A rental firm hires out gantry welding cells to crane and steelwork shops. It needs a six-axis arc-welding robot arm that hangs from the gantry. Crews change often, programs are new at each site, and the arms get knocked, overrun and hosed with spatter. Worn wrist cabling must be changed on site without opening any gears.

The gantry offers a 350 mm square pad with four M16 bolts on a 312 mm square and two 10 mm dowels 260 mm apart. Work lies 1,890 mm below it. The firm's cabinet supplies 200 V three-phase through size 24B and 6B rectangular connectors. Its 350 A torch has a 36 mm body, and its hose drops from the gantry. Some hirers run their own hose along the wrist's turning axis to the tool face, or want welding current high on the arm.

Halls run from 0 to 45 °C, with grinding dust, for two shifts. ISO 10218-1 applies. An overrun of a main axis at full speed must be stopped even if the control fails.

It is a middle-priced product, 3,000 a year. The maker machines, cuts gears, forms sheet, welds, paints and assembles. It buys from foundries, forges, moulders, extruders, heat treaters, electronics assemblers and catalogues.

| Target | Value |
|---|---|
| Payload | 10 kg |
| Reach to wrist centre | at least 1,250 mm |
| Radius at work height, wire pointing down | at least 900 mm |
| Turn about the vertical | at least ±150° |
| Axis speeds, base to tool | 210, 190, 210, 400, 400, 600 °/s |
| Load moments, last three axes | 22, 22, 9.8 N m |
| Hirer's hose | up to 45 mm |
| Wire tip returns within | ±0.5 mm |
| Hanging mass with mount and torch | at most 220 kg |

The designer's answer:

**How far down, how far out**

I call the axes J1 to J6, from gantry to tool. I choose 150 mm from J1 out to the shoulder, a 600 mm upper arm, a 200 mm elbow offset and a 640 mm forearm. Stretched out, that reaches 150 + 600 + √(200² + 640²) = 1,420 mm.

Hung directly on the pad, the arm is too high. The shoulder lies 450 mm below the arm's foot. With the wire pointing down, the wrist centre is about 300 mm above the work. That leaves 1,140 mm to cover vertically with 1,270 mm of arm, and the wrist gets out to only about 710 mm. A riser that is 260 mm high with its adapter plate brings the shoulder down to 1,180 mm above the work, and the radius grows to about 1,060 mm. Lengthening the arm instead would load J2 more.

The riser is a 250 mm square tube with an 8 mm wall, welded between 20 mm plates that are faced afterwards. The arm's foot bolts sit on a 250 mm square, right at the tube's corners, so a 20 mm adapter plate carries the joint out to 312 mm.

**What the shoulder must hold**

The worst case is the arm straight out. The 10 kg payload sits 1.495 m from J2 and gives 147 N m. The arm beyond J2 I estimate at 46 kg, centred 0.68 m out, which adds 307 N m. J2 therefore holds about 454 N m.

A 750 W motor through 141:1 gives 2.39 × 141 × 0.8 = 270 N m and would need a balancing spring. The spring is more mass and one more thing to break on hire. I take a 1.5 kW motor without a spring: 4.77 × 141 × 0.8 = 538 N m.

The 84 N m left over sets the materials. Each kilogram at the elbow costs 5.9 N m, so 14 kg would use it all, and iron is 2.7 times as heavy as aluminium. Upper arm, elbow housing, forearm and wrist castings are aluminium A356. Base and turret are cast iron: one stands still and the other stays close to J1, so their weight costs the drives little.

J3 needs about 180 N m by the same estimate. A 750 W motor through 126:1 gives 241 N m.

J1 carries no gravity load when it hangs plumb. Its 1.5 kW motor drives a 4:1 spur pair and a 32.54:1 reducer, for 466 N m, or 1,164 N m at peak. With at least 59 kg m² stretched out, it reaches 210 °/s in about 0.2 s.

J1 to J3 use bought cycloidal reducers with their own main bearings. J1's is hollow. A solid one would be simpler, but the cables would then loop round the outside of the base and swing through 340°. Instead they pass through a pipe of 48 mm bore on the axis: a 15 mm harness, and a 10 mm welding lead that ends behind the elbow for hirers who want current there.

**Keeping the middle of the wrist empty**

The hirer's hose decides the forearm. Nested shafts from motors at the elbow would keep weight back, but they take up room round the centre line that the hose needs. I put the J5 and J6 motors in a beam along one side of the forearm. Together they weigh 1.9 kg and cost J3 about 9 N m. A 50 mm bore then runs through J4, and another through the tool flange.

A fork would hold the wrist on both sides, but its second cheek closes the side from which the hose is laid in. One side is enough. The J5 crossed roller bearing, 60 × 76 × 8, has the payload's centre up to 257 mm away, which tilts it with 25 N m. It sees about 98 + 2 × 25/0.068 = 830 N from the payload and at least 35/0.041 = 850 N from its ring gear's teeth, against a rating of 8.7 kN.

Bought hypoid sets turn the drive through a right angle at J4, J5 and J6. A bevel pair of 30 and 25 teeth takes J6 round the last corner.

- J4: 0.64 × 67.5 × 0.7 = 30 N m, for a load of 22 and an estimated 5 from the one-sided forearm's own weight.
- J5: the load is 22, the J6 bevels react with 9.8 × 30/25 = 11.8, and the wrist's own weight adds about 1, so 35 N m. A 150 W motor gives 28 and fails. The 200 W motor gives 0.64 × 90 × 0.65 = 37.
- J6: its motor also follows J5. Through a 1.5:1 spur pair like J5's, J6 would fall to 240 °/s while J5 turns at 400 °/s in the adverse direction, so its pair is 1:1. A 150 W motor would then give only 10.4 N m, for 9.8. J5's 200 W motor gives 0.64 × 33.3 × 0.65 = 13.9.

**Castings, sheet and hoods**

At 3,000 a year, sand casting suits the large pieces. The upper arm's core stands on three 40 mm holes in its side, which stay as openings. The forearm cover, wrist gear case and wrist housing are smaller and repay a metal die, with sand cores for the two hollow ones. Castings get 1.5° of draft and 2.5 mm of stock on machined faces.

The hoods over the shoulder and elbow motors are injection-moulded in PC-ABS V0, which resists burning under spatter, with a 3 mm wall. The cable guard, cable bracket and back plate are laser-cut sheet.

Spur gears are case-hardened 16MnCr5. The bevels are 42CrMo4, nitrided, so that no quench warps their teeth.

**When the control fails**

Every motor has a spring-applied brake. Behind the software limits, J1, J2 and J3 each have a stop 2° further on.

J1 has two steel dogs, each on two 16 mm dowels. The drive's peak loads them with about 10 kN, which they should bear elastically. A full-speed overrun carries at least 395 J and bends their fingers; they are then replaced. A rubber stop for that energy would take up travel, but J1 has 20° each way more than the brief asks. Crews change often, and a bent finger may not stop a second overrun, so J1 still needs a stop that survives one. Until then the fingers must be looked at after every overrun and before each hire, and a plate beside them, screwed to the base, says so.

J2 meets urethane buffers 40 mm across. J3 meets a urethane ring on a 20 mm steel pin. The pin is 0.04 mm oversize, and even if the motor warms the housing to 80 °C, the aluminium round it grows away by only about 0.014 mm.

At the tool, a laminate disc insulates the arm from the torch, and a bought collision sensor opens the stop circuit on contact.

**Cables that twist**

In J1 the harness has 410 mm of free length for ±170°, or 415° per metre. That exceeds the 180 to 360° per metre usual for torsion cables. The wires run loose there, without a sleeve, but need a longer run, at least 170/360 = 0.47 m. The J5 and J6 wires wind round the J4 pipe in two loose turns, 640 mm long. They wear first, so they form a harness of their own that plugs in behind the elbow. With the J4 pipe drawn out, it comes away whole and the gear rooms stay shut.

**Building it**

1. The J1 reducer goes into the turret, and both onto the base. J1 motor, J2 drive and upper arm follow.
2. The elbow is built with its J4 gears and bolted to the arm. The forearm is then bolted on from behind, through the hollow J4 spindle.
3. The wrist gears, with their shims and both motors, are built on a bench and fitted as one unit. Wrist housing and flange follow.
4. Harnesses, covers and hoods go on, then adapter plate, riser and torch.

Each gear room has at least one grease plug that can be reached from outside.

**Check against the brief**

- Payload 10 kg: met on static torque, 538 N m against an estimated 454 at J2, with the payload's centre up to 224 mm from the wrist centre and 100 mm from the J6 axis.
- Reach: met, 1,420 mm.
- Radius at work height: met, about 1,060 mm at the wrist, and more with the torch turned outward.
- Turn: met by the arm itself, ±170°. A hose hung from the gantry uses up part of it, and what is left is to be tested.
- Speeds: met on motor speed for each axis alone, and for J5 and J6 together. J1 to J4 need at most 4,560 of 5,000 rpm. J5 needs its motor's full 6,000 rpm, and so does J6 against J5 at full speed: 40 × (400 + 600 × 25/30)/6 = 6,000 rpm. J6's hypoid pinion then turns at 6,000 rpm too, and how warm it gets is to be tested.
- Load moments: met at J4 with 30 N m and at J6 with 13.9. J4 has only about 3 N m over its full 27. J5's 37 is only about 2 over its full 35 and rests on an estimated efficiency of its gears, which must still be measured.
- Hose: met for size, 50 mm clear with the torch mount off. How far it lets J5 bend is to be tested.
- Wire tip ±0.5 mm: to be tested. Bevel play of 0.03 to 0.05 mm at 37.5 mm radius becomes 0.20 to 0.34 mm at the wire, 252 mm from J6. The play of the reducers and hypoid sets has still to be added.
- Mass: met by estimate, 130 kg arm, 63 kg mount and 2.3 kg torch set, 195 kg in all.
- Supply and connectors: met, with 200 V motors, sockets of sizes 24B and 6B, and rated motor currents of at most 8.2 A on 40 A contacts and 4.1 A on 16 A ones.
- Pad: met. Two round dowel holes in the riser's head would need the pad's 260 mm held closely, so one of them is a slot, which lets it be 0.75 mm out either way.
- Welding current high on the arm: missed at the torch's 350 A. A 35 mm² lead ends behind the elbow. Such a lead carries about 225 A continuously, and 350 A would heat it (350/225)² = 2.4 times as much. It must be thicker, with clips and panel socket to match, and takes more of the J1 pipe. Its section for the duty at 45 °C, its bends in the base and its room along the arm have still to be worked out. Its heating, and whether it bears J1's twist, are to be tested.
- Wrist cabling changed with gears shut: met, as its motor plugs leave through the outlet guide's 52 mm bore.
- Overrun stops, cable life, heat, dust and spatter, and ISO 10218-1: to be tested. Servo motors are usually rated at 40 °C, so their maker must state J4's and J5's torque at 45 °C. Gear and bearing life over two shifts, and the risk assessment that the standard asks for, must be worked out.
- Price: not costed.

Two weak spots remain. The torch's tail can reach the forearm from about 128° of J5, inside its ±140° limit, and the nozzle can reach the base with J3 folded right back. Programs are new at each site, so the control must bar both: J5's limits with the torch on must come inside 128°, and J3's fold must end short of the base. The J6 bearing is clamped on a narrow aluminium shoulder, so its twelve screws take only 1.5 N m, tightened crosswise. Whether they hold when the wrist is knocked is to be calculated before release.

The thicker welding lead, J1's lasting stop and longer harness run, and the tighter limits that I call for above are not yet in the model that follows, and hold up its release.

design.py (build123d, millimetres) builds the pieces and their assembly, and ends with product, the parts list, where each made piece names the folder of its shop programs. Its other words: bodies: what moves as one, the first standing still; joins: how the copies of a body hold; joints: a tree, each at 0 in the pose drawn; couples: gears, screws, belts and cables; cables: drawn only; order: each copy with the way it comes from, and how far; show: about six seconds of the product at work; stands: false if it is held, hung or bolted down; mounted: what a wall, door or bench holds; yearly: how many are made in a year; spec: the ratings, loads, sizes and flows of such a product; drives: what moves each axis; tools: tool points with their payload; harnesses: wires and cables with their ends, holds and runs, cut to length. Part 1 of 5:

FILE: design.py
import math
from collections import namedtuple
from functools import cache
from types import SimpleNamespace as Sizes

from build123d import *


# Each link has a frame of its own, as if the arm stood upright: x forward, y to the motors' side, z away from the foot.
# Outlines are lists of corners (u, v) or (u, v, radius). Round pieces are lists of steps (diameter, station where it ends).
Turned = namedtuple("Turned", "start outside inside edge cone", defaults=((), 0.5, None))  # cone, to enter a lip seal: which end, its diameter, length
Flat = namedtuple("Flat", "plane corners height fit", defaults=("",))  # a milled face, free up to that height; fit: of a slot's width
Bore = namedtuple("Bore", "plane steps points", defaults=([(0, 0)],))  # steps: (diameter, depth) or (diameter, depth, "H7")
Holes = namedtuple("Holes", "plane points d depth thread threaded sink reamed pitch tip", defaults=(0, 0, 0, False, 0, 140))  # tip: the angle of the drill's point
Screws = namedtuple("Screws", "plane points size length grip kind", defaults=("ISO4762",))  # plane: the tapped face
Gear = namedtuple("Gear", "module teeth start end blank key screw_at", defaults=(None, None))
Groove = namedtuple("Groove", "plane d island depth")  # in a face, round its origin
Clip = namedtuple("Clip", "plane d")  # the bundle runs along y of the plane, the screw stands at +x
Ring = namedtuple("Ring", "bore outside width")
Thread = namedtuple("Thread", "d pitch start end")  # cut on the lathe


def circle_of(diameter, count, first=0.0):
    turns = [math.radians(first + 360 * k / count) for k in range(count)]
    return [(diameter / 2 * math.cos(t), diameter / 2 * math.sin(t)) for t in turns]


def oblong(u0, u1, v0, v1, radius=0):
    return [(u0, v0, radius), (u1, v0, radius), (u1, v1, radius), (u0, v1, radius)]


def square(side, radius=0):
    return oblong(-side / 2, side / 2, -side / 2, side / 2, radius)


def about(point, size, radius):
    return oblong(point[0] - size[0] / 2, point[0] + size[0] / 2, point[1] - size[1] / 2, point[1] + size[1] / 2, radius)


def grid(us, vs):
    return [(u, v) for u in us for v in vs]


def both_sides(half):
    """The whole outline from its half on the side of positive v."""
    return [*half, *[(u, -v, *r) for u, v, *r in reversed(half) if v]]


def flipped(points):
    """Points of a face as the face behind it sees them."""
    return [(u, -v) for u, v in points]


def octagon(across, radius):
    return [(u, v, radius) for u, v in circle_of(across / math.cos(math.pi / 8), 8, 22.5)]


def back(plane, station):
    """The face at a station of an axis that looks back along it."""
    return Plane(plane.offset(station).origin, plane.x_dir, -plane.z_dir)


def placed(plane, u, v, turn=0):
    return Plane(plane.location * Pos(u, v) * Rot(0, 0, turn))


# Axes
MOUNT_HEIGHT = 1629.5  # mounting face above the work that the wire touches
SHOULDER_OUT, SHOULDER_UP, UPPER_ARM, ELBOW_OFFSET, FOREARM, FLANGE_OUT = 150, 450, 600, 200, 640, 100
POSE = dict(J1=-69, J2=-11, J3=12, J4=50, J5=-82, J6=-16)
LIMITS = dict(J1=(-170, 170), J2=(-90, 160), J3=(-210, 85), J4=(-190, 190), J5=(-140, 140), J6=(-360, 360))  # J5 as it is set with a torch on; bare, the wrist goes to 190
OVERTRAVEL = 2  # from the limits of J1, J2 and J3 to their stops
SPEEDS = dict(J1=210, J2=190, J3=210, J4=400, J5=400, J6=600)

BASE = Pos(0, 0, MOUNT_HEIGHT) * Rot(180, 0, 90)
TURRET = BASE * Rot(0, 0, POSE["J1"])
ARM = TURRET * Pos(SHOULDER_OUT, 0, SHOULDER_UP) * Rot(0, POSE["J2"], 0)
ELBOW = ARM * Pos(0, 0, UPPER_ARM) * Rot(0, POSE["J3"], 0)
FORE = ELBOW * Pos(0, 0, ELBOW_OFFSET) * Rot(POSE["J4"], 0, 0)
WRIST = FORE * Pos(FOREARM, 0, 0) * Rot(0, POSE["J5"], 0)
HAND = WRIST * Rot(POSE["J6"], 0, 0)

UP, SIDE, AHEAD = Plane.XY, Plane.XZ, Plane.YZ  # stations count along +z, -y and +x
J2_AXIS = SIDE.shift_origin((SHOULDER_OUT, 0, SHOULDER_UP))  # in the turret
J3_AXIS = SIDE.shift_origin((0, 0, UPPER_ARM))  # in the upper arm
J4_AXIS = AHEAD.shift_origin((0, 0, ELBOW_OFFSET))  # in the elbow
J5_AXIS = SIDE.shift_origin((FOREARM, 0, 0))  # in the forearm

# Shop sizes
DRAFT, HOOD_DRAFT = 1.5, 2
SHUT_OFF = 3.5  # the lean of the hoods' notches, where the halves of the mould shut on each other
BLEND = 3  # in the inside corners of castings
STOCK = 2.5  # on cast faces that are machined
CLOSE_PLAY, PLAY, WIDE_PLAY = 0.01, 0.04, 0.12  # of a spigot in its H7 seat: ground where it centres a bevel gear, else if the seat is bored or milled
PRESS, HUB_PRESS = 0.08, 0.03  # on the flange, on the cross shaft
NIP, SHIMMED_NIP = 0.15, 0.03  # a ring that clamps a bearing stands this far off its own seat; a second bearing under it is shimmed this tight
SHIM, CROSS_SHIM = 0.2, 0.5  # picked before assembly, from the gauged depth of the seat and the mounting distance marked on each gear
LEAD_IN = 0.5
EDGE_BREAK = 0.4  # on the cut edges that a hand meets; it isn't drawn
JIG_DRILL_TIP = 118
BACKLASH = 0.06
PITCH = {3: 0.5, 4: 0.7, 5: 0.8, 6: 1, 8: 1.25, 10: 1.5, 12: 1.75, 16: 2}
TAP_DRILL = {3: 2.5, 4: 3.3, 5: 4.2, 6: 5, 8: 6.8, 10: 8.5, 12: 10.2, 16: 14}
CLEARANCE = {3: 3.4, 4: 4.5, 5: 5.5, 6: 6.6, 8: 9, 10: 11, 12: 13.5, 16: 18}
HEAD = {3: (5.5, 2.5), 4: (7, 3), 5: (8.5, 4), 6: (10, 5), 8: (13, 6), 10: (16, 8), 12: (18, 10), 16: (24, 14)}  # ISO 4762: across, key
KEYS = {8: (2, 1), 14: (5, 2.3), 16: (5, 2.3), 17: (5, 2.3), 19: (6, 2.8)}  # DIN 6885: width, depth in the hub
CORD, CORD_DEPTH, CORD_ROOM = 2, 1.6, 2.5  # O-rings lie in a counterbore round each pilot
GASKET_SHEET, GASKET = 0.5, 0.4  # as cut, as squeezed
PLUGS = {10: (1, 8, 14, 3), 16: (1.5, 9, 21, 3)}  # DIN 908: pitch, length, collar, its height
LARGE_WASHER = {5: (20, 1.2)}
DOWEL = Sizes(d=4, length=12, hole=7, slot=1.5)  # a slot is so much longer than its dowel is thick
ZERO_MARK = Sizes(d=2, depth=1.5)
CLIP_BAND, CLIP_WIDE, CLIP_REACH = 1.5, 12, 8


def tapped(screws, through=0):
    """The tapped holes for a set of screws: blind, or through that thickness."""
    pitch, inside = PITCH[screws.size], screws.length - screws.grip
    thread = through or math.ceil(inside + 1.5 * pitch)
    return Holes(screws.plane, screws.points, TAP_DRILL[screws.size], through or thread + 2 * pitch, screws.size, thread)


def cleared(screws, plane=None, depth=None):
    """Their clearance holes, from the heads' side unless another face is given."""
    sink = 2.24 * screws.size if screws.kind == "ISO10642" else 0
    return Holes(plane or screws.plane.offset(screws.grip), screws.points, CLEARANCE[screws.size], depth or screws.grip, sink=sink)


def port(plane, size, depth):
    """The hole for a grease plug."""
    pitch, length = PLUGS[size][:2]
    return Holes(plane, [(0, 0)], size - pitch, depth, size, min(length + 2 * pitch, depth), pitch=pitch)


def grease_port(plane, spot, depth):
    """The same, in a spot face of that depth."""
    return [Bore(plane.offset(spot), [(16, spot)]), port(plane, 10, depth)]


def clip_screw(clip):
    return Screws(clip.plane, [(clip.d / 2 + CLIP_REACH, 0)], 4, 8, 2 * CLIP_BAND)


def end_screw(plane, size):
    """Holds a gear on the end of its shaft, which stands 0.3 short, by a large washer."""
    return Screws(plane, [(0, 0)], size, 2 * size, LARGE_WASHER[size][1] + 0.3, "ISO7380")


def dowel_holes(plane, points, depth=DOWEL.hole, d=DOWEL.d):
    return Holes(plane, points, d, depth, reamed=True)


def dowel_seats(plane, points, depth=DOWEL.hole, d=DOWEL.d):
    """A reamed hole for the first dowel of a pair, and for the second a slot that points at it"""
    (u0, v0), (u, v) = points
    floor = placed(plane.offset(-depth), u, v, math.degrees(math.atan2(v - v0, u - u0)))
    return [dowel_holes(plane, points[:1], depth, d), Flat(floor, about((0, 0), (d + DOWEL.slot, d), 0.45 * d), depth, "H8")]


def zero_mark(plane):
    """One of the two witness marks that stand in line when an axis is at zero"""
    return Holes(plane, [(0, 0)], ZERO_MARK.d, ZERO_MARK.depth, tip=JIG_DRILL_TIP)


def rim_at(axis, d, station, angle):
    """The face that touches a round of that diameter: x along its circle, y along its axis."""
    return Plane(axis.location * Rot(0, 0, angle) * Pos(d / 2, 0, station) * AHEAD.location)


def dog_screws(face):
    return Screws(face, grid([-36], [0]), 12, 40, DOG.thick)


def sealed(pilot, depth, cord=CORD_DEPTH):
    """The steps of a pilot's seat with its O-ring."""
    return [(pilot + 2 * CORD_ROOM, cord), (pilot, depth, "H7")]


# Servo motors with oil seal, brake and absolute encoder (lengths: flange, stator, brake, encoder)
LARGE_MOTOR = Sizes(frame=100, pilot=95, circle=115, screw=8, screws=4, shaft=19, out=36, lengths=(10, 92, 36, 34), watts=1500, torque=4.77, amps=8.2, rpm=5000, grams=5600)
ELBOW_MOTOR = Sizes(frame=80, pilot=70, circle=90, screw=5, screws=4, shaft=16, out=35, lengths=(8, 70, 36, 32), watts=750, torque=2.39, amps=4.1, rpm=5000, grams=3100)
ROLL_MOTOR = Sizes(frame=60, pilot=50, circle=70, screw=4, screws=4, shaft=14, out=28, lengths=(6, 45, 32, 22), watts=200, torque=0.64, amps=1.6, rpm=5000, grams=1400)
WRIST_MOTOR = Sizes(frame=40, pilot=30, circle=46, screw=4, screws=2, shaft=8, out=22, lengths=(5, 74, 30, 19), watts=200, torque=0.64, amps=2, rpm=6000, grams=950)  # J5 bears 35 N m: its load, the wrist and the bevels' reaction
MOTOR_PILOT = 3

# Bearings and seals
CENTRE_BEARING, J4_BEARING, CROSSED_ROLLER = Ring(65, 85, 10), Ring(100, 125, 13), Ring(60, 76, 8)
PINION_BEARING, CROSS_BEARING = Ring(10, 30, 9), Ring(17, 35, 10)
J4_SHIM, J5_SHIM, CROSS_SHAFT_SHIM = Ring(118, 124.8, SHIM), Ring(71, 75.8, SHIM), Ring(17.1, 22, CROSS_SHIM)
PINION_SHIM, CROSS_BEARING_SHIM, J6_SHIM = Ring(25, 29.8, SHIM), Ring(30, 34.8, SHIM), Ring(79, 82.8, SHIM)
J1_SEAL, J4_FRONT_SEAL, J4_REAR_SEAL, WRIST_SEAL, TAIL_SEAL = Ring(55, 70, 8), Ring(105, 120, 7), Ring(80, 100, 7), Ring(65, 73, 4), Ring(55, 63, 4)

# Each hypoid pinion takes, from its tail, two bearings back to back, their spacers, the spur wheel and a nut
SHANK = Sizes(tail=8, pitch=1, threaded=7, nut=(13, 4), collar=15)


def pinion_wheel(module, teeth, start, end, bearings):
    """Its hub bears on the rear bearing's inner ring."""
    return Gear(module, teeth, start, end, Turned(start, [(module * (teeth + 2), end), (SHANK.collar, bearings[0])], [(SHANK.tail, bearings[0])], 0.3), SHANK.tail)


def pinion_shank(wheel, bearings, *head):
    return Turned(wheel.start - SHANK.nut[1] - 1, [(SHANK.tail, bearings[0] + 0.3), (PINION_BEARING.bore, bearings[1] + PINION_BEARING.width), *head], edge=0.3)


def pinion_spacers(bearings):
    """Outer and inner. They are ground together to one length, so that the matched bearings keep their preload."""
    walls = ((PINION_BEARING.outside - 0.1, PINION_SHIM.bore), (SHANK.collar, PINION_BEARING.bore + 0.2))
    return [Turned(bearings[0] + PINION_BEARING.width, [(outside, bearings[1])], [(bore, bearings[1])], 0.3) for outside, bore in walls]


def pinion_seat(bearings, face):
    """The step of the housing's bore that takes the bearings and their shim."""
    return PINION_BEARING.outside, bearings[1] + PINION_BEARING.width + SHIM - face, "H7"


# Riser and adapter plate
PLATE, PLATE_THICK, PLATE_BOLTS = 350, 20, 312
RISER = Sizes(side=250, wall=8, radius=16, length=200)
ADAPTER_SCREWS = Screws(UP.offset(-PLATE_THICK), grid(*[(-PLATE_BOLTS / 2, PLATE_BOLTS / 2)] * 2), 16, 40, PLATE_THICK)
MOUNT_DOWELS = Sizes(points=grid([0], (-130, 130)), d=10, length=40, hole=12)  # through the adapter plate into base and riser
FACING = 2  # milled off each plate
PLATE_TOOLING = Sizes(points=circle_of(220, 4, 22.5), d=8, head=14, sunk=7)  # screws that hold it meanwhile

# Base
FOOT, FOOT_THICK, FOOT_BOLTS = 285, 20, 250
BASE_TOP, BASE_ROOF = 198, 177
BASE_ROWS = [(FOOT_THICK - 2, 288, 246), (BASE_TOP + STOCK, 216, 224)]  # height, diameter of the cone, width across its four flats
BASE_ROOM = [(-STOCK, 234, 64), (BASE_ROOF, 204, 98)]  # height, width, corner radius
BASE_RIB = Sizes(out=120, half=11)
J1_MARK_RADIUS = 112.5  # on the rib's faced end and under the turret's deck, just outside the reducer's case
FOOT_HOLES = Holes(back(UP, 0), grid((-90, 90), (-132, 132)), 8, FOOT_THICK)  # tooling holes
ROOF_HOLES = Holes(UP.offset(BASE_TOP + STOCK), circle_of(108, 9, 20)[::2], 6, BASE_TOP + STOCK - BASE_ROOF)  # tooling holes
PANEL = Sizes(out=152, width=200, height=140, middle=84, thick=4, window=(180, 112))
PANEL_FACE = Plane((-PANEL.out, 0, PANEL.middle), (0, -1, 0), (-1, 0, 0))
FOOT_SCREWS = Screws(UP, grid(*[(-FOOT_BOLTS / 2, FOOT_BOLTS / 2)] * 2), 16, 35, FOOT_THICK - 2)
PANEL_SCREWS = Screws(PANEL_FACE, grid((-90, 0, 90), (-63, 63)), 5, 12, PANEL.thick)
SOCKET = Sizes(inside=8, outside=26)
POWER_SOCKET = Sizes(at=(-20, -32), flange=(140, 43), body=(111.5, 34.5), screws=grid((-65, 65), (-16, 16)), modules=6, pitch=14.7)  # size 24B bulkhead housing
SIGNAL_SOCKET = Sizes(at=(-31, 29), flange=(80, 43), body=(51.5, 34.5), screws=grid((-35, 35), (-16, 16)))  # size 6B
SOCKETS = (POWER_SOCKET, SIGNAL_SOCKET)
SOCKET_SCREWS = Screws(PANEL_FACE.offset(PANEL.thick), [(s.at[0] + u, s.at[1] + v) for s in SOCKETS for u, v in s.screws], 4, 8, 4)
BATTERY_BOX = Sizes(at=(41, 28.5), size=(62, 70, 60), lead=6)  # four C cells
BATTERY_SCREWS = Screws(PANEL_FACE.offset(PANEL.thick), grid([BATTERY_BOX.at[0]], (BATTERY_BOX.at[1] - 23, BATTERY_BOX.at[1] + 23)), 4, 8, 4)
WELD_SOCKET = Sizes(at=(71, -34), collar=30, head=22, neck=16, shoulder=(22, 7), wall=4, outside=22, inside=16, nut=(22, 6))  # a square shoulder keys its insulator
EARTH_STUD = Sizes(at=(-78, -2), d=5, length=16, washer=0.6, terminal=0.8)
BOARD = Sizes(at=(38, 20), size=(58, 66), thick=1.6, holes=grid((-25, 25), (-29, 29)), standoff=25, post=4.2)
BOARD_FACE = back(PANEL_FACE.shift_origin(PANEL_FACE.from_local_coords(BOARD.at)), PANEL.thick - BOARD.standoff)
BOARD_SCREWS = Screws(BOARD_FACE, BOARD.holes, 3, 6, BOARD.thick)
TRUNK, ARM_TRUNK, WRIST_TRUNK = 15, 17, 9  # the harness in the base, along the arm and through J4
WELD_LEAD = 10
CABLE_BRACKET = Sizes(wide=20, thick=4, foot=48, reach=12)
BASE_CLIP = Clip(Plane((0, TRUNK / 2 + CLIP_BAND, PANEL.middle), (-1, 0, 0), (0, -1, 0)), TRUNK)
WELD_CLIP = Clip(Plane(Pos(-48, 0) * BASE_CLIP.plane.location), WELD_LEAD)
CABLE_BRACKET_SCREWS = Screws(PANEL_FACE, [(-36, 0), (-53, 0)], 4, 8, PANEL.thick)

# J1: hollow cycloidal reducer. Its carrier stands on the base, its case turns with the turret
J1_RATIO = 32.54
CARRIER_FOOT, DECK_UNDER, DECK_TOP, J1_MOTOR_FACE = 195, 263, 316, 310
J1_PILOTS = Sizes(case=190, carrier=176)  # their seats are ground
J1_CASE = Turned(203, [(222, DECK_UNDER), (J1_PILOTS.case - PLAY, 268)], [(177, 268)], 1)
J1_CARRIER = Turned(CARRIER_FOOT, [(J1_PILOTS.carrier - PLAY, 266)], [(57, 249), (70.1, 266)])
J1_INPUT = Turned(249, [(70, 267), (96, 275), (CENTRE_BEARING.bore, 298)], [(57, 298)])
J1_CRANKS = Sizes(circle=146, passage=12)  # the grease's way along the three crankshafts, through their bearings and the discs
J1_GALLERY = Groove(UP.offset(CARRIER_FOOT), J1_CRANKS.circle + 9, J1_CRANKS.circle - 9, 3)  # in the base, gathers it for the outlet
GALLERY_RINGS, CORD_GROOVE = (125, 163), 2.7  # O-rings on both sides of it
J1_OUTLET = Sizes(angle=90, face=97, height=186, depth=40)  # the highest place of the hanging gear room, so that the air leaves by it too
ZERO_LINE = Sizes(wide=0.4, deep=0.2)  # scribed along the reducer's case from the turret's zero mark to the base's
J1_PIPE_SEAT = Sizes(d=64, floor=191, room=0.15, cord=1.5)  # room: over the collar; the O-ring under it stays squeezed by 17 to 25%
J1_PIPE = Turned(186, [(J1_SEAL.bore - PLAY, J1_PIPE_SEAT.floor), (J1_PIPE_SEAT.d - WIDE_PLAY, CARRIER_FOOT - J1_PIPE_SEAT.room), (J1_SEAL.bore, 320)], [(48, 320)], cone=(1, 51, 6))
CENTRE_GEAR = Gear(1.5, 96, 275, 287, Turned(275, [(147, 287), (71, 288)], [(65, 288)], 0.3))
J1_PINION = Gear(1.5, 24, 22, 36, Turned(5, [(31, 22), (39, 36)], [(19, 36)], 0.3), 19, 11)
J1_MOTOR_ANGLE, J1_MOTOR_TURN = 150, -15
J1_MOTOR_AT = circle_of(CENTRE_GEAR.module * (CENTRE_GEAR.teeth + J1_PINION.teeth), 1, J1_MOTOR_ANGLE)[0]
J1_SEAT = Plane(Pos(*J1_MOTOR_AT, J1_MOTOR_FACE) * Rot(0, 0, J1_MOTOR_TURN))
J1_CARRIER_SCREWS = Screws(back(UP, CARRIER_FOOT), circle_of(110, 9), 10, 30, CARRIER_FOOT - BASE_ROOF - 3)
J1_CASE_SCREWS = Screws(back(UP, DECK_UNDER), circle_of(207, 12, 15), 6, 60, 50)  # two of them straddle the pinion's pocket
CENTRE_GEAR_SCREWS = Screws(UP.offset(CENTRE_GEAR.start), circle_of(84, 6), 5, 12, 6)

# Turret: a round deck and a cheek for J2. It parts at the hood's rim
HOOD_RIM = SIDE.offset(20)
DECK, DECK_STEP, TURRET_WALL, CHEEK = 240, 288, 8, 30
HOOD_SIDE = [(-158, 306), (66, 306), (104, 268), (160, 274), (243, 382), (243, 534), (72, 534), (25, 553), (-128, 553), (-166, 510)]
HOOD_PLAN = [(-250, -60), (300, -60), (300, 20), (208, 163), (95, 186), (-80, 182), (-250, -28)]
HOOD_FRONT = [(-60, 200), (10, 200), (230, 368), (230, 484), (-60, 618)]
HOOD_ROUND, HOOD_WALL = 16, 3
HOOD_DIMPLE = Sizes(at=(42, 429), d=18, floor=183.8)
HOOD_LIP = Sizes(high=26, gap=1.2, pad=18, screws=[(3, 0.5), (5, 0.5), (7, 0.2), (7, 0.8), (9, 0.5)])  # screws: side of the outline, place along it
MOTOR_SHELF = [(-150, -24), (-147, 104, 40), (-20, 112, 10), (-20, -24)]
CHEEK_SIDE = [(46, DECK_UNDER + 1, 2), (120, DECK_UNDER + 1, 10), (159, 278, 20), (240, 384, 20), (240, 533, 18), (62, 533, 50), (46, 400, 50)]
BUTTRESS = Sizes(end=96, toe=(100, 308), corner=5, mark=110)  # braces the cheek on the arm's side
COLLAR = Sizes(back=72, high=44, pocket=square(110, 12))  # on the motor's side: a deep wall all round the J2 motor, solid down to the deck
NECK_BLEND = 5  # where cheek, buttress and collar meet the deck
TAIL_LUG = oblong(-160, -105, DECK_UNDER - 5.5, 310, 6)
CHIN_LUG = oblong(100, 126, DECK_UNDER - 5.5, DECK_TOP - 1, 5)
CHEEK_RIM = oblong(COLLAR.back, 270, 250, 570)  # the hood sits on the casting here, elsewhere on the back plate
HOOD_NOTCH = Sizes(end=122, tail=-160, chin=123, rounds=(50, 100), under=DECK_UNDER - 5, over=DECK_TOP + 2)  # at its end; it widens toward the rim
EYE = Sizes(at=(205, -34), seat=531)  # for a lifting eye
DECK_RIB = oblong(-112, -44, DECK_TOP - 10, 342, 8)
DRIFT_HOLES = Holes(back(UP, DECK_UNDER), circle_of(218, 2, 143), 8, DECK_TOP - DECK_UNDER)  # to push the reducer off its pilot
BACK_PLATE = Sizes(thick=4, inset=HOOD_ROUND, flanges=(7, 9), foot=[(-38, 322), (-38, 372, 12), (38, 372, 12), (38, 322), (COLLAR.back - 3, 322)])
BACK_PLATE_SCREWS = Screws(back(HOOD_RIM, 0), [(x, -z) for x, z in ((56, 345), (56, 410), (62, 465))], 5, 12, BACK_PLATE.thick)
RIB_SCREWS = Screws(HOOD_RIM, grid((-98, -58), [331]), 4, 12, TURRET_WALL)
CABLE_HOLE = oblong(-95, -5, 478, 532, 20)
EDGE_TRIM = Sizes(wall=1.5, leg=5, strip=50)  # on the edges that the harness passes
DECK_BOSSES = Sizes(d=22, height=277, faces=[(47, 116), (-72, 106)])  # tapped for a cable bracket
J1_INLET = Sizes(angle=97, height=283)  # into the centre gear's room; the outlet lies beyond the reducer, in the base
GREASE_BOSS = Sizes(d=26, high=5)
TURRET_CLIPS = [Clip(Plane((0, -20 + BACK_PLATE.thick, 460), (1, 0, 0), (0, 1, 0)), TRUNK), Clip(Plane((-85, -20, 430), (-1, 0, 0), (0, -1, 0)), ARM_TRUNK),
                Clip(Plane(Pos(0, -20, DECK_TOP) * Rot(DRAFT, 0, 0) * Pos(5, -80, 0) * Rot(0, 0, 35)), ARM_TRUNK)]

# Stops. Each bears its drive's peak, and takes the energy of the loaded arm at full speed
# J1: two like dogs, on base and turret. Their fingers are elastic to 13 kN (drive: 10), take 395 J by bending 8 degrees on, and are then changed
DOG = Sizes(angle=125, face=113, heights=(180, 288), thick=20, head=36, heel=82, toe=16, reach=66, root=20, tip=14.5)
DOG_OUTLINE = [(DOG.toe, DOG.head / 2, 5), (-DOG.heel, DOG.head / 2, 8), (-DOG.heel, -DOG.head / 2, 8), (-DOG.root / 2, -DOG.head / 2, 4), (-DOG.tip / 2, -DOG.reach, 3),
               (DOG.tip / 2, -DOG.reach, 3), (DOG.root / 2, -DOG.head / 2, 4), (DOG.toe, -DOG.head / 2, 1.5)]
DOG_DOWELS = Sizes(points=grid((-8, -64), [0]), d=16, length=50)  # they take the blow; the screws only hold the dog on
DOG_HOLES = (DOG_DOWELS.d, 16.2)  # the first locates the dog; the one in its heel takes up the scatter of the dowels' distance
BASE_DOG, TURRET_DOG = (placed(rim_at(UP, 2 * DOG.face, height, DOG.angle + opposite), 0, 0, 180 - opposite) for height, opposite in zip(DOG.heights, (0, 180)))
BASE_PAD = Sizes(outline=[(DOG.face + 4, -12, 4), (DOG.face + 4, 90, 6), (50, 90, 6), (50, -12, 4)], foot=150, high=46, inside=oblong(74, 130, -12, 80, 8), deep=18)
TURRET_PAD = Sizes(outline=oblong(-20, 60, 266, 309.5, 5), end=142)
BASE_SIDE = [Vector(0, across / 2, height) for height, _, across in BASE_ROWS]  # up the middle of the base's flat next to the dogs
WARNING = Sizes(size=(70, 40), thick=1)  # a plate that says when to look at the fingers
WARNING_FACE = Plane(BASE_SIDE[0] + (BASE_SIDE[1] - BASE_SIDE[0]) * 0.42, (1, 0, 0), (BASE_SIDE[1] - BASE_SIDE[0]).cross(Vector(1, 0, 0)))
WARNING_SCREWS = Screws(WARNING_FACE, grid((-30, 30), [0]), 3, 6, WARNING.thick, "ISO7380")
# J2: a lug of the upper arm meets a buffer on either end of the turret's buttress. The drive presses it with 13 MPa, and 240 J squeeze it by 45%
BUFFER = Sizes(d=40, high=35, radius=99, station=74)
ARM_LUG = Sizes(inside=92, outside=122, tip=57, root=112, half=42)  # curved about J2
STOP_FACE = Sizes(along=(77, 121), aside=ARM_LUG.half + BUFFER.high)  # along and beside the upper arm at its stop
# J3: a lug of the upper arm meets a buffer ring on a pin of the elbow housing. The drive presses it with 10 MPa, and 66 J squeeze it by 45%
J3_BUFFER, J3_PIN = Ring(20, 50, 32), Sizes(radius=100, length=70, end=103, press=0.04)  # the pin stays tight in warm aluminium
J3_PIN_AT = circle_of(2 * J3_PIN.radius, 1, 90 + sum(LIMITS["J3"]) / 2)[0]
J3_DEAD_ANGLE = 180 - (LIMITS["J3"][1] - LIMITS["J3"][0]) / 2 - OVERTRAVEL
ELBOW_LUG = Sizes(side=oblong(72, 112, 501, 527, 3), half=round(J3_PIN.radius * math.sin(math.radians(J3_DEAD_ANGLE)) - J3_BUFFER.outside / 2, 1))

# J2 and J3: solid cycloidal reducers. The case sits on the motor's side, the carrier on the upper arm
J2_GEAR = Sizes(motor=LARGE_MOTOR, motor_face=22, face=50, flange=74, neck=84, out=91, d=170, spigot=140, carrier=124, o_ring=76, room=80, ratio=141,
                case=(156, 16, 6, 35), output=(96, 12, 10, 40), floor=109, recess=122, input=(30, 76, 6, 30))
J3_GEAR = Sizes(motor=ELBOW_MOTOR, motor_face=-3, face=72, flange=90, neck=99, out=105, d=133, spigot=108, carrier=94, o_ring=54, room=72, ratio=126,
                case=(122, 16, 5, 30), output=(70, 9, 8, 35), floor=121, recess=94, input=(26, 77, 5, 55))
SPIGOT, CARRIER_PILOT = 8, 3  # case and output: circle, count, size, length; input: diameter, end, screw, its length
SEAT_RING = 4  # of steel, spreads the load of the output screws' heads over the aluminium

# Upper arm. Rows: station, half width, inner face, outer face
ARM_ROWS = [(0, 80, 93, 146), (60, 75, 96, 154), (120, 66, 106, 168), (180, 57, 116, 178), (240, 52, 121, 183), (300, 51, 122, 184),
            (360, 51, 122, 184), (420, 51, 122, 182), (480, 52, 121, 177), (540, 59, 114, 168), (600, 65, 108, 157)]
ARM_HOLLOW = (82, 535)
ARM_WALL, ARM_INNER_EDGE, ARM_OUTER_EDGE = 10, 11, 22
SHOULDER_HUB, ELBOW_HUB = Sizes(d=168, outer=148), Sizes(d=138, outer=160)
CORE_HOLE, CORE_HOLES = 40, (160, 305, 450)
ARM_TOOLING_HOLES = Holes(back(SIDE, 150), [(0, -z) for z in CORE_HOLES], 8, 40)  # it is screwed down by these for milling
ELBOW_RIDGE = Sizes(side=[(107, 497, 3), (107, 545, 3), (130, 545, 3), (130, 493, 3)], half=40)  # carries the J3 lug
ARM_PANEL = Sizes(side=oblong(116, 128, 228, 262, 3), half=28)  # raised for the casting's number
GUARD = Sizes(face=187, pads=(215, 395), pad=(78, 44), width=46, high=30, flange=16, thick=1.5)
GUARD_FACE = SIDE.offset(GUARD.face)
GUARD_SCREWS = Screws(GUARD_FACE, grid((-33, 33), (GUARD.pads[0] + 12, GUARD.pads[1] - 12)), 4, 10, GUARD.thick, "ISO7380")
ARM_CLIPS = [Clip(GUARD_FACE.shift_origin((0, -GUARD.face, z)), ARM_TRUNK) for z in (GUARD.pads[0] - 12, GUARD.pads[1] + 12)]
ARM_EARTH_SCREW = Screws(GUARD_FACE, [(-28, GUARD.pads[1] + 12)], 5, 8, EARTH_STUD.washer + EARTH_STUD.terminal)  # earths the upper arm, which carries no motor

# Elbow housing: J3 boss, spur gear box and the eight-sided J4 case
ELBOW_WEB = [(0, 0, 5), (50, -44, 5), (135, 62, 5), (100, 108, 5), (-22, 62, 5)]
ELBOW_BOX = Sizes(under=57, back=58, front=198, near=67, far=70, crease=151, nose=36, ledge=(96, 104, 6))  # ledge: where it begins and ends, how far the neck stands back
ELBOW_SIDE = [(56, 53, 5), (199, 53, 5), (199, 98, 5), (186, 102, 5), (186, 175, 5), (91, 175, 5), (91, 104, 8), (56, 92, 14)]
ELBOW_EAR = (68, 78)  # tapped for a cable clip
ELBOW_POCKETS = [oblong(102, 172, 70, 108, 12), [(44, 60, 6), (66, 60, 6), (86, 72, 6), (86, 90, 6), (24, 71, 4)]]
J4_CASE = Sizes(back=88, crease=154, front=200, across=176, nose=130, room=146)
J4_PAD = Sizes(outline=oblong(92, 110, 164, 230, 8), holes=[(101, 173), (101, 221)], face=90, plug=(137, 222))
ELBOW_CLIP = Clip(Plane((95, -ELBOW_BOX.far, 95), (0, 0, -1), (0, -1, 0)), ARM_TRUNK)
PLUG_PLATE_OUTLINE = [(50, 57, 5), (50, 82, 5), (-10, 100, 15), (-18, 141, 14), (-52, 141, 14), (-80, 106, 12), (-55, 84, 12), (8, 57, 5)]
PLUG_PLATE_SCREWS = Screws(back(SIDE, 0), flipped([(20, 66), (41, 70)]), 5, 12, 3)
WRIST_COUPLERS = dict(power=Sizes(by="M23 12", at=(-35, 120), hole=20.2), signal=Sizes(by="M12 17", at=(-60, 104), hole=12.2))  # where the wrist's harness parts from the arm's
ELBOW_HOOD = Sizes(rim=32, end=170, draft=3, lug=Sizes(at=10, wide=16, inner=-46, high=20), screws=[(90, 76), (147, 66)],
                   barrel=[(-65, -64, 63), (63, -64, 24), (63, 64, 24), (-65, 64, 63)],
                   side=[(30, -66, 8), (129, -66, 8), (129, -10, 4), (192, 40, 8), (192, 94, 8), (30, 94, 8)],
                   notches=[([(-90, -90), (48, -90), (48, -56), (142, 58), (142, 110), (-90, 110)], 1.5), (oblong(-23, 210, 54, 110), 66.9), (oblong(-28, 46, 33, 100), 145),
                            ([(22, 56), (80, 56), (80, 86), (100, 86), (100, 56), (138, 56), (138, 75), (156, 75), (156, 56), (200, 56), (200, 100), (22, 100)], 72)])  # notches: outline at the far end, its station
ELBOW_HOOD_DIMPLE = Sizes(at=(8, -5), d=12, floor=ELBOW_HOOD.end - 1)
ELBOW_HOOD_RIB = Sizes(outline=oblong(77.5, 81.5, 14, 52, 1.9), high=1.2, hole=(79.5, 9))

# J4: spur pair, hypoid set and hollow spindle
J4_HYPOID = 45
J4_MOTOR_FACE, J4_BEARINGS, J4_SPIGOT = 47, 156, 102
J4_PINION = Gear(1, 32, 15, 28, Turned(5, [(26, 15), (34, 28)], [(14, 28)], 0.3), 14, 9)
J4_SHAFT_BEARINGS = (80, 113)
J4_WHEEL = pinion_wheel(1, 48, 63, 74, J4_SHAFT_BEARINGS)
J4_SHAFT_AXIS = Plane((132, 33, 0))
J4_MOTOR_AXIS = Plane(J4_SHAFT_AXIS.origin - (J4_WHEEL.module * (J4_WHEEL.teeth + J4_PINION.teeth) / 2, 0, 0))
J4_SEAT = back(J4_MOTOR_AXIS, J4_MOTOR_FACE)
J4_SPACER, J4_INNER_SPACER = pinion_spacers(J4_SHAFT_BEARINGS)
J4_HYPOID_PINION = pinion_shank(J4_WHEEL, J4_SHAFT_BEARINGS, (SHANK.collar, 132), (14, 137), (16.6, 154))
J4_RING_SEAT = 150  # the ring lies on the spindle's end, so that no screw's preload passes through the bearings
J4_THREAD = Thread(J4_BEARING.bore, 1, J4_RING_SEAT, J4_BEARINGS + 1.5)
J4_HYPOID_RING = Turned(140.5, [(140, J4_RING_SEAT)], [(104, 145), (80, J4_RING_SEAT)])
J4_NUT = Turned(J4_RING_SEAT + 0.3, [(117, J4_BEARINGS - 0.7), (107, J4_BEARINGS)], [(J4_THREAD.d, J4_BEARINGS)], 0.3)  # with threadlocker, 130 N m: 10 kN on the inner rings
J4_NUT_HOLES = Holes(back(UP, J4_NUT.start), circle_of(109, 4), 4, 3)  # for a pin spanner
J4_SPINDLE = Turned(J4_RING_SEAT, [(J4_THREAD.d, J4_THREAD.end), (J4_BEARING.bore, 182), (J4_FRONT_SEAL.bore, 201), (J4_SPIGOT - WIDE_PLAY, 205)], [(80, 156), (76, 205)])
J4_SLEEVE = Turned(86, [(J4_REAR_SEAL.bore, 141), (100, 145), (80 - PLAY, 155)], [(76, 155)], 0.3, (-1, 77.4, 4))
J4_RETAINER = Turned(J4_BEARINGS - 4, [(145, J4_BEARINGS)], [(119, J4_BEARINGS)], 0)
J4_KEEPER = Turned(J4_SHAFT_BEARINGS[0] - 4, [(53, J4_SHAFT_BEARINGS[0])], [(26, J4_SHAFT_BEARINGS[0])], 0)
LINER_SEAT = Sizes(d=88, collar=82, floor=85.5)  # the outlet guide clamps the liner's collar here
J4_LINER = Turned(LINER_SEAT.collar, [(LINER_SEAT.d - 0.1, LINER_SEAT.floor), (75, 222)], [(72, 222)])  # stands still, and keeps the harness off the turning bore
J4_COVER = Turned(80, [(170, J4_CASE.back), (J4_CASE.room - WIDE_PLAY, 93), (112, 98)], [(LINER_SEAT.d, LINER_SEAT.floor), (82, 91), (J4_REAR_SEAL.outside, 98)])
J4_PIPE = Turned(70, [(52, 380)], [(50, 380)], 0.3)
FLARE = Sizes(end=114, half=6.2, radius=25, corner=6.1, floor=12, run_out=40)  # in the guide's spigot: the harness turns round it from the bush into its helix
FLARE_OUTLINE = [(side * u, station, radius) for side, flank in ((-1, FLARE.corner), (1, FLARE.radius))
                 for u, station, radius in ((FLARE.half, LINER_SEAT.collar, FLARE.corner), (FLARE.half, FLARE.end + 0.2, flank),
                                            (FLARE.run_out, FLARE.end + 0.2, FLARE.corner), (FLARE.run_out, FLARE.end + 0.2 + 2 * FLARE.half, FLARE.corner))[::side]]
OUTLET_GUIDE = Turned(73, [(124, 80), (LINER_SEAT.d - 0.1, LINER_SEAT.collar), (J4_LINER.inside[0][0] - 0.2, FLARE.end)], [(52.3, FLARE.end)])
OUTLET_HOLE = Sizes(radius=32.6, angle=-150, d=11, depth=12, slot=WRIST_TRUNK + 0.5)  # the slot lets the harness out into the bore
OUTLET_AT = circle_of(2 * OUTLET_HOLE.radius, 1, OUTLET_HOLE.angle)[0]
PIPE_TIE = Sizes(at=318, angle=-205, slope=40, band=1.2, wide=7.6)
J4_PLATE = [(60, 2, 4), (182, 2, 6), (182, 42, 6), (152, 64, 6), (60, 64, 4)]
J4_PLATE_DOWELS = [(109, 6.5), (173, 33)]
J4_PLATE_SCREWS = Screws(back(UP, ELBOW_BOX.under), [(170, -12), (161, -49)], 5, 20, ELBOW_BOX.under - J4_MOTOR_FACE)
J4_RING_SCREWS = Screws(back(J4_AXIS, J4_RING_SEAT), circle_of(90, 8), 5, 20, 9)
J4_RETAINER_SCREWS = Screws(back(J4_AXIS, J4_BEARINGS), circle_of(134, 8, 22.5), 4, 12, 4, "ISO10642")
J4_KEEPER_SCREWS = Screws(back(J4_SHAFT_AXIS, J4_SHAFT_BEARINGS[0]), circle_of(41, 3), 4, 12, 4, "ISO10642")
J4_COVER_SCREWS = Screws(back(J4_AXIS, J4_CASE.back), circle_of(160, 8, 22.5), 4, 16, 8)
GUIDE_SCREWS = Screws(back(J4_AXIS, J4_COVER.start), circle_of(114, 4, 45), 4, 12, 7)

# Forearm: a faceted tube that runs out into a beam on one side
ROOT = Sizes(start=202, seat=205, d=124, floor=213, end=220, hole=78)
TUBE = Sizes(mouth=396, crown=58, facet=24, wall=5, full=275)
BEAM = Sizes(end=512, inner=30, outer=102, half=55, room=43, flange=500)
COVER_SLOPE, COVER_START, COVER_LENGTH = 8, (222, 51), 274
COVER_FACE = Plane(Pos(COVER_START[0], -COVER_START[1]) * Rot(0, 0, -COVER_SLOPE) * SIDE.location)
COVER_OUTLINE = both_sides([(0, 34, 12), (52, BEAM.half - 0.5, 60), (COVER_LENGTH, BEAM.half - 0.5, 6)])
COVER_WINDOW = both_sides([(12, 25, 8), (55, BEAM.room, 40), (COVER_LENGTH - 10, BEAM.room, 6)])
COVER_CROWN = [(-10, -STOCK), (-10, 4), (45, 33, 70), (160, 27, 300), (COVER_LENGTH + 10, 4), (COVER_LENGTH + 10, -STOCK)]
COVER_WALL, COVER_SHOULDER = 4, (14, 35)  # upright edge, slope of the flanks
COVER_SCREWS = Screws(COVER_FACE, grid((66, 130, 194, 258), (-48.5, 48.5)), 4, 12, 4 + GASKET)
NOSE_WALL = 6  # of cover and forearm at the nose screw, so that its tip stays out of the harness's room
NOSE_SCREW = COVER_SCREWS._replace(points=[(6, 0)], grip=NOSE_WALL + GASKET)
COVER_NOTCH = Sizes(wide=16, behind=4.2, radius=4.2)  # round each screw of the flanks
MOTOR_WINDOW, THROAT = oblong(-85.5, -39.5, -42.5, 42.5, 5.5), 478  # milled as far as that station, in the set-up of the dowels
HATCH = Sizes(outline=oblong(424, 486, -53, 53, 4), window=oblong(438, 472, -34, 34, 8), thick=2)
HATCH_SCREWS = Screws(back(SIDE, BEAM.inner), grid((432, 478), (-48, 48)), 4, 10, HATCH.thick + GASKET, "ISO7380")
ROOT_SCREWS = Screws(back(AHEAD, ROOT.seat), circle_of(90, 8, 22.5), 5, 75, ROOT.seat - J4_RING_SEAT + J4_RING_SCREWS.grip)  # from behind, through sleeve, ring and spindle
HOLDER = Sizes(at=364.5, thick=10, seat=44.5, back=50, outline=both_sides([(36, 20, 4), (14, 44.4, 4), (-50, 44.4, 3)]))
HOLDER_MIDDLE = HOLDER.at + HOLDER.thick / 2
HOLDER_SCREWS = [Screws(face, [(HOLDER_MIDDLE, y)], 4, 16, BEAM.half - HOLDER.seat, "ISO7380") for face, y in ((UP.offset(HOLDER.seat), -42), (back(UP, -HOLDER.seat), 42))]
PIPE_SCREW = Screws(SIDE.offset(34), [(HOLDER_MIDDLE, 0)], 4, 25, HOLDER.back - 34, "ISO7380")  # its tip stands in a hole of the J4 pipe
GLIDE_TAPE = Sizes(start=220, wide=140, thick=0.5, edge=18)  # lines the cast wall round the harness's coil
COIL = Sizes(turns=2, radius=31, length=640, start=100)  # the wrist's harness lies in a loose helix round the J4 pipe, which winds it up and lets it out
MOUTH = Sizes(outline=both_sides([(55, 23, 11), (23, 52, 11), (-18, 52, 3), (-29, 42, 3)]), thick=12, bore=50.5)  # foam against spatter, cut oversize

# Wrist gear case with the J5 and J6 spur pairs and hypoid sets
CASE = Sizes(start=520, flange=532, face=50, parting=87, radius=56, room=95)
CASE_SCOOP = [(CASE.flange + 1, -20), (CASE.flange + 2, -45.5, 3), (547, -47, 6), (555, -62, 8), (574, -61, 12), (588, -CASE.face + STOCK), (720, -CASE.face + STOCK), (720, -20)]
NECK_BEVEL = [(535, 1), (548, 38), (580, 36), (604, 1)]  # station, width
BEAM_END = both_sides([(-BEAM.inner, BEAM.half, 4), (-BEAM.outer + 9, BEAM.half, 4), (-BEAM.outer, BEAM.half - 9, 4)])
LID = Sizes(outline=both_sides([(CASE.radius - 0.5, CASE.radius - 0.5, 55), (-38, CASE.radius - 0.5, 40), (-82, 14, 12)]), thick=6, plug=(-22, 0))
WRIST_PLUGS = [Plane((x, y, CASE.radius - 2)) for x, y in ((FOREARM - 20, -90), (CASE.start + 10, -78))]  # outlets of the hypoid and the spur room
WRIST_PORT_DEPTHS = (16, 20)  # each drill breaks through its wall with its whole diameter
J5_HYPOID, J6_HYPOID = 60, 40
J5_PINION, J6_PINION = (Gear(0.8, teeth, 13, 22, Turned(4, [(14, 13), (0.8 * (teeth + 2), 22)], [(8, 22)], 0.3), 8, 7.5) for teeth in (20, 25))
J5_RING_FACE, J6_RING_FACE = 75.5, 78.5  # pitch planes. The step lets the J6 pinion in over the J5 ring, with teeth 1.3 high on each
SHAFT_ABOVE, SHAFT_APART, SHAFT_BEARINGS = 5.5, 21, (543, 579)
SHAFT_SIDES = [face + SHAFT_ABOVE for face in (J5_RING_FACE, J6_RING_FACE)]
J5_WHEEL, J6_WHEEL = (pinion_wheel(J5_PINION.module, teeth, 526, 534, SHAFT_BEARINGS) for teeth in (30, 25))  # J6's pair is 1:1, as its motor also follows J5
MOTOR_SIDES = [side - J5_WHEEL.module * (J5_WHEEL.teeth + J5_PINION.teeth) / 2 for side in SHAFT_SIDES]  # both pairs have the same centre distance
SHAFT_POINTS, MOTOR_POINTS = ([(-j5, SHAFT_APART), (-j6, -SHAFT_APART)] for j5, j6 in (SHAFT_SIDES, MOTOR_SIDES))
SHAFT_AXES = [AHEAD.shift_origin((0, *p)) for p in SHAFT_POINTS]
WRIST_SEATS = [back(AHEAD.shift_origin((0, *p)), BEAM.end) for p in MOTOR_POINTS]
SPUR_CORNER, SPUR_FLOOR = PINION_BEARING.outside / 2 + 0.8, SHAFT_BEARINGS[0] + NIP
SPUR_ROOM = oblong(-max(SHAFT_SIDES) - SPUR_CORNER, -min(MOTOR_SIDES) + 10, -SHAFT_APART - SPUR_CORNER, SHAFT_APART + SPUR_CORNER, SPUR_CORNER)
WRIST_SPACER, WRIST_INNER_SPACER = pinion_spacers(SHAFT_BEARINGS)
J6_OVERHANG = (13, 610)  # the J6 pinion's shank stays thick where it passes over the J5 ring's teeth
J5_HYPOID_PINION, J6_HYPOID_PINION = (pinion_shank(J5_WHEEL, SHAFT_BEARINGS, (SHANK.collar, 595), *overhang, (8.6, end - 14), (10.6, end))
                                      for end, *overhang in ((610,), (628, J6_OVERHANG)))
J5_BEARING, CROSS_BEARINGS = 57, (47, 57)  # the outer cross bearing stands out of the hub, and centres the J5 ring
J5_CLAMP, CROSS_CLAMP = J5_BEARING + CROSSED_ROLLER.width, CROSS_BEARINGS[1] + CROSS_BEARING.width
J5_HUB = Turned(42, [(CASE.room - CLOSE_PLAY, 44), (112, 49), (WRIST_SEAL.bore, J5_BEARING), (CROSSED_ROLLER.bore, J5_CLAMP - NIP)], [(30, CROSS_BEARINGS[0]), (CROSS_BEARING.outside, J5_CLAMP - NIP)])
J5_RETAINER = Turned(J5_CLAMP, [(94, 68)], [(71, 68)], 0)
J5_HYPOID_RING = Turned(J5_CLAMP, [(65, 68.5), (92, J5_RING_FACE)], [(CROSS_BEARING.outside, CROSS_CLAMP + SHIM - SHIMMED_NIP), (30, 72), (72, J5_RING_FACE)])
J6_HYPOID_RING = Turned(CROSS_CLAMP + CROSS_SHIM, [(28, 72.6), (64, J6_RING_FACE)], [(CROSS_BEARING.bore, J6_RING_FACE)], 0.3)
CROSS_SEATS = (16, CROSS_BEARING.bore)  # of the bevel and the J6 ring. Each press fit holds 60 N m without its key
CROSS_SHAFT = Turned(34.3, [(CROSS_SEATS[0] + HUB_PRESS, 46.7), (CROSS_BEARING.bore, J6_HYPOID_RING.start), (CROSS_SEATS[1] + HUB_PRESS, J6_RING_FACE - 0.3)])
CROSS_KEYS, CROSS_KEY, CROSS_KEY_SEAT = (39.6, 73), 10, 3  # stations, length, depth in the shaft
CASE_SCREWS = Screws(AHEAD.offset(BEAM.end), grid([-35], (-48, -22, 22, 48)), 5, 30, CASE.flange - BEAM.end)
CASE_BACK_SCREWS = Screws(back(AHEAD, CASE.start), grid([-94.5], (-41, 41)), 5, 30, CASE.start - BEAM.flange)
CASE_DOWELS = Sizes(points=grid([-62], (-49, 49)), d=4, length=20, hole=8)
KEEPER_SCREWS = Screws(back(AHEAD, SHAFT_BEARINGS[0]), grid([off - sum(SHAFT_SIDES) / 2 for off in (-7, 7)], [0]), 5, 20, 8, "ISO10642")
J5_RETAINER_SCREWS = Screws(J5_AXIS.offset(J5_RETAINER.start), circle_of(84, 8, 22.5), 3, 8, 3, "ISO10642")
J5_RING_SCREWS = Screws(SIDE.offset(J5_HYPOID_RING.start), circle_of(46, 8), 4, 10, 3)

LID_SCREWS = Screws(J5_AXIS.offset(BEAM.outer), [*circle_of(103, 8)[:4], *circle_of(103, 8)[5:], (-72, 0)], 3, 12, LID.thick + GASKET)

# Wrist housing with the bevel pair and the hollow flange
WRIST_DISC = Sizes(across=110, inner=25.5, room=29.5, island=33.2, face=44)
WRIST_RING = Sizes(across=98, back=30, wall=35.5, front=70, room=79.6, seat=83)
BEVEL_PLUG = rim_at(AHEAD, WRIST_RING.across, 50, 90)  # outlet of the bevel room
WRIST_SIDE = both_sides([(66, 40, 4), (23, 55, 12), (-23, 55, 12), (-56, 23, 12)])
BEVEL = Sizes(module=3, teeth=(30, 25), face=9, addendum=0.8, dedendum=1, backlash=0.03)  # stub teeth, lapped as a pair and shimmed to 0.03 to 0.05 of play
CROSS_BEVEL_HUB = [(14.5, 41), (14.5, CROSS_BEARINGS[0] - CROSS_SHIM), (CROSS_SEATS[0] / 2, CROSS_BEARINGS[0] - CROSS_SHIM), (CROSS_SEATS[0] / 2, 34)]  # radius, station
J6_BEARING = 67
FLANGE_BEVEL_HUB = [(32.5, 48.5), (32.5, J6_BEARING), (27.5, J6_BEARING), (27.5, 40.5)]
J6_HOUSING = Turned(J6_BEARING + 2 * NIP, [(WRIST_RING.seat - CLOSE_PLAY, WRIST_RING.front + NIP), (99, 76), (84, 88)], [(CROSSED_ROLLER.outside, 75), (71, 88 - WRIST_SEAL.width), (WRIST_SEAL.outside, 88)])
J6_CLAMP_RING = Turned(J6_BEARING - 8, [(WRIST_RING.seat - WIDE_PLAY, J6_BEARING)], [(71, J6_BEARING)], 0.2)  # the housing's screws draw the bearing's outer ring onto it
J6_SHIM_SEAT = J6_CLAMP_RING.start - SHIM  # the shim under it sets the flange bevel's depth in mesh, and is changed with no press fit undone
FLANGE = Turned(27, [(TAIL_SEAL.bore, 40), (TAIL_SEAL.bore + PRESS, J6_BEARING + NIP), (CROSSED_ROLLER.bore, 75), (WRIST_SEAL.bore, 90), (84, FLANGE_OUT)], [(50, FLANGE_OUT)], cone=(-1, 52, 4))
BEVEL_SCREW_AT = 54
HUB_SCREWS = Screws(back(SIDE, WRIST_DISC.face), circle_of(104, 8, 22.5)[1:7], 4, 20, 15.5, "ISO7380")
J6_SCREWS = Screws(AHEAD.offset(WRIST_RING.front), circle_of(92, 12, 15), 4, 14, 6)  # tightened crosswise to 1.5 N m: they clamp the bearing on a narrow aluminium shoulder

# Torch: insulating disc, collision sensor, clamp bracket, body and swan neck
SENSOR_PILOT = 20
INSULATOR = Turned(FLANGE_OUT - 3, [(50 - 0.1, FLANGE_OUT), (84, 116), (SENSOR_PILOT - 0.1, 119)])
SENSOR = Turned(116, [(60, 126), (64, 160), (56, 164), (62, 169), (52, 173), (58, 178), (44, 186), (24 - PLAY, 204)], edge=1)
SENSOR_FLAT = 11  # on both sides of its spigot, for the set screws
INSULATOR_SCREWS = Screws(AHEAD.offset(FLANGE_OUT), circle_of(73, 8, 22.5), 4, 16, 9)
FLANGE_DOWEL, SENSOR_DOWEL, BRACKET_DOWEL = circle_of(73, 1), circle_of(48, 1, 180), circle_of(34, 1, 45)  # each joint of the mount fits one way only
SLEEVE_WALL, SLEEVE_PRESS = 1, 0.08  # steel sleeves take the screws' preload through the laminate
TORCH_KEY = Sizes(wide=5, to=20, length=20)  # on the body, in a keyway of the clamp
SENSOR_SCREWS = Screws(back(AHEAD, SENSOR.start), circle_of(34, 4, 45), 5, 20, 12)
TORCH = Sizes(cross=250, lean=60, body=36, neck=18, nozzle=22, tail=-150, nose=26, straight=160, bend=22, radius=80, tip=70, stick_out=15)
SENSOR_GLAND = Plane((0, 39, 143), (1, 0, 0), (0, 1, 0))
TORCH_SOCKET = Plane((0, 27, TORCH.tail + 46), (1, 0, 0), (0, 1, 0))  # M8, IEC 61076-2-104
TORCH_AXIS = Plane(Pos(TORCH.cross, 0) * Rot(0, 0, TORCH.lean) * AHEAD.location)
BRACKET = Sizes(foot=186, half=20, wide=52, grip=15, heel=24, ear=34, slit=2, socket=19)
CLAMP_SCREW = Screws(UP.offset(-BRACKET.slit / 2), [tuple(TORCH_AXIS.from_local_coords((-26, 0)))[:2]], 6, 35, (BRACKET.wide + BRACKET.slit) / 2)


def corners(points, inset=0.0, least=1):
    """An outline drawn in by inset: for each corner its one point, or start, middle, end and centre of its round."""
    p = [Vector(u, v) for u, v, *_ in points]
    sense = math.copysign(1, sum(a.cross(b).Z for a, b in zip(p, p[1:] + p[:1])))
    out = []
    for k, here in enumerate(p):
        a, b = (here - p[k - 1]).normalized(), (p[(k + 1) % len(p)] - here).normalized()
        turn = math.atan2(a.cross(b).Z, a.dot(b)) * sense
        inward = Vector(-(a + b).Y, (a + b).X).normalized() * sense
        here += inward * (inset / math.cos(turn / 2))
        if len(points[k]) < 3 or not points[k][2]:
            out.append([here])
            continue
        convex = math.copysign(1, turn)
        r = max(points[k][2] - convex * inset, least)
        run, centre = r * abs(math.tan(turn / 2)), here + inward * (convex * r / math.cos(turn / 2))
        out.append([here - a * run, centre - inward * (convex * r), here + b * run, centre])
    return out


def sketch(points, plane=Plane.XY, inset=0.0):
    """The face inside an outline, looking the way of its plane."""
    clockwise = sum(a[0] * b[1] - a[1] * b[0] for a, b in zip(points, [*points[1:], points[0]])) < 0
    found = corners(points[::-1] if clockwise else points, inset)
    edges = []
    for here, following in zip(found, found[1:] + found[:1]):
        if len(here) > 1:
            edges.append(Edge.make_three_point_arc(*here[:3]))
        edges.append(Edge.make_line(here[:3][-1], following[0]))
    face = Face(Wire(edges))
    return plane * (face if face.normal_at().Z > 0 else -face)


def drafted(points, plane, up, down=0, edge=0, inset=0.0, draft=DRAFT):
    """An outline on the parting plane, drawn up and down with draft, the edges of its ends rounded."""
    with BuildPart() as block:
        for outline, side, height in ((points, UP, up), ([(u, -v, *r) for u, v, *r in points], back(UP, 0), down)):
            if height:
                extrude(sketch(outline, side, inset), height, taper=draft)
        if edge:
            ends = block.edges().group_by(Axis.Z)
            fillet([*(ends[-1] if up > edge else []), *(ends[0] if down > edge else [])], edge)
    return plane * block.part


def frustum(points, plane, stations, inset, draft):
    """A sharp outline between two stations, narrowing against the plane's normal."""
    near, far = ([plane.offset(z).from_local_coords(c[0]) for c in corners(points, inset - z * math.tan(math.radians(draft)))] for z in stations)
    sides = [(near[k - 1], near[k], far[k], far[k - 1]) for k in range(len(near))]
    return Solid(Shell([Face(Wire.make_polygon(side)) for side in (near, far, *sides)]))


def contour(start, steps, edge, sign, cone=None):
    """Radius and station along the outside (sign 1) or the bore (-1) of a round piece, with its edges chamfered."""
    points = []
    for k, (d, end) in enumerate(steps):
        r, begin = d / 2, steps[k - 1][1] if k else start
        drops = [sign * (d - steps[n][0]) / 2 if 0 <= n < len(steps) else edge for n in (k - 1, k + 1)]
        first, last = (min(edge, max(drop, 0)) for drop in drops)
        points += [(r - sign * first, begin), (r, begin + first)] if first else [(r, begin)]
        points += [(r, end - last), (r - sign * last, end)] if last else [(r, end)]
    if cone:
        side, d, length = cone
        (_, end), (r, _), *rest = points[::-side]
        points = [(d / 2, end), (r, end - side * length), *rest][::-side]
    return [p for k, p in enumerate(points) if not k or math.dist(p, points[k - 1]) > 1e-6]


def half_section(piece):
    outside = contour(piece.start, piece.outside, piece.edge, 1, piece.cone)
    inside = contour(piece.start, piece.inside, piece.edge, -1) or [(0, piece.start), (0, outside[-1][1])]
    return sketch(outside + inside[::-1], Plane.XZ)


def hole_section(holes):
    r = (holes.thread or holes.d) / 2
    mouth = [(0, 1), (holes.sink / 2, 1), (holes.sink / 2, 0), (r, r - holes.sink / 2)] if holes.sink else [(0, 1), (r, 1)]
    core = [(r, -holes.threaded), (holes.d / 2, -holes.threaded)] if 0 < holes.threaded < holes.depth else []
    r = holes.d / 2 if core else r
    return [*mouth, *core, (r, -holes.depth), (0, -holes.depth - r / math.tan(math.radians(holes.tip / 2)))]


def bore_section(bore):
    points, top = [(0, 0)], 0
    for d, depth, *fit in bore.steps:
        points += [(d / 2 + LEAD_IN, -top), (d / 2, -top - LEAD_IN)] if fit else [(d / 2, -top)]
        points.append((d / 2, -depth))
        top = depth
    return [*points, (0, -top)]


def machine(*features):
    """Cuts flats, bores and holes into the piece that is being built."""
    patterns = {Bore: [], Holes: []}
    for feature in features:
        if isinstance(feature, Flat):
            extrude(sketch(feature.corners, feature.plane), feature.height, mode=Mode.SUBTRACT)
        elif isinstance(feature, Groove):
            section = sketch(oblong(feature.island / 2, feature.d / 2, -feature.depth, 0), Plane.XZ)
            add(feature.plane * Solid.revolve(section, 360, Axis.Z), mode=Mode.SUBTRACT)
        else:
            section = bore_section(feature) if isinstance(feature, Bore) else hole_section(feature)
            tool = Solid.revolve(sketch(section, Plane.XZ), 360, Axis.Z)
            patterns[type(feature)] += [feature.plane * Pos(*p) * tool for p in feature.points]
    for pattern in filter(None, patterns.values()):
        add(pattern, mode=Mode.SUBTRACT)


def inside_corners(part):
    """The edges where two faces meet in a hollow angle."""
    normals = {}
    for face in part.faces():
        for edge in face.edges():
            normals.setdefault(edge, []).append(face.normal_at(edge @ 0.5))
    return ShapeList(edge for edge, (a, *others) in normals.items() for b in others if b.cross(a).dot(edge % 0.5) > math.sin(math.radians(20)))


def rod(plane, d, start, end, taper=0):
    """A round boss or room between two stations, narrowing from the first by taper."""
    base, length = plane.offset(start) if end > start else back(plane, start), abs(end - start)
    if taper:
        return Solid.make_cone(d / 2, d / 2 - length * math.tan(math.radians(taper)), length, base)
    return Solid.make_cylinder(d / 2, length, base)


def ridge(half):
    """How far draft lifts the parting line on a face of that half width."""
    return half * math.tan(math.radians(DRAFT))


def motor_screws(motor, seat):
    return Screws(seat, circle_of(motor.circle, motor.screws, 45), motor.screw, {8: 20, 5: 16, 4: 12}[motor.screw], motor.lengths[0])


def case_screws(gear, axis):
    circle, count, size, length = gear.case
    return Screws(axis.offset(gear.face), circle_of(circle, count, 180 / count), size, length, gear.flange - gear.face)


def output_screws(gear, axis):
    circle, count, size, length = gear.output
    return Screws(axis.offset(gear.out), circle_of(circle, count), size, length, gear.floor + SEAT_RING - gear.out)


def input_screw(gear, axis):
    shaft_end = gear.motor_face + gear.motor.out
    return Screws(axis.offset(shaft_end), [(0, 0)], *gear.input[2:], gear.input[1] - shaft_end)
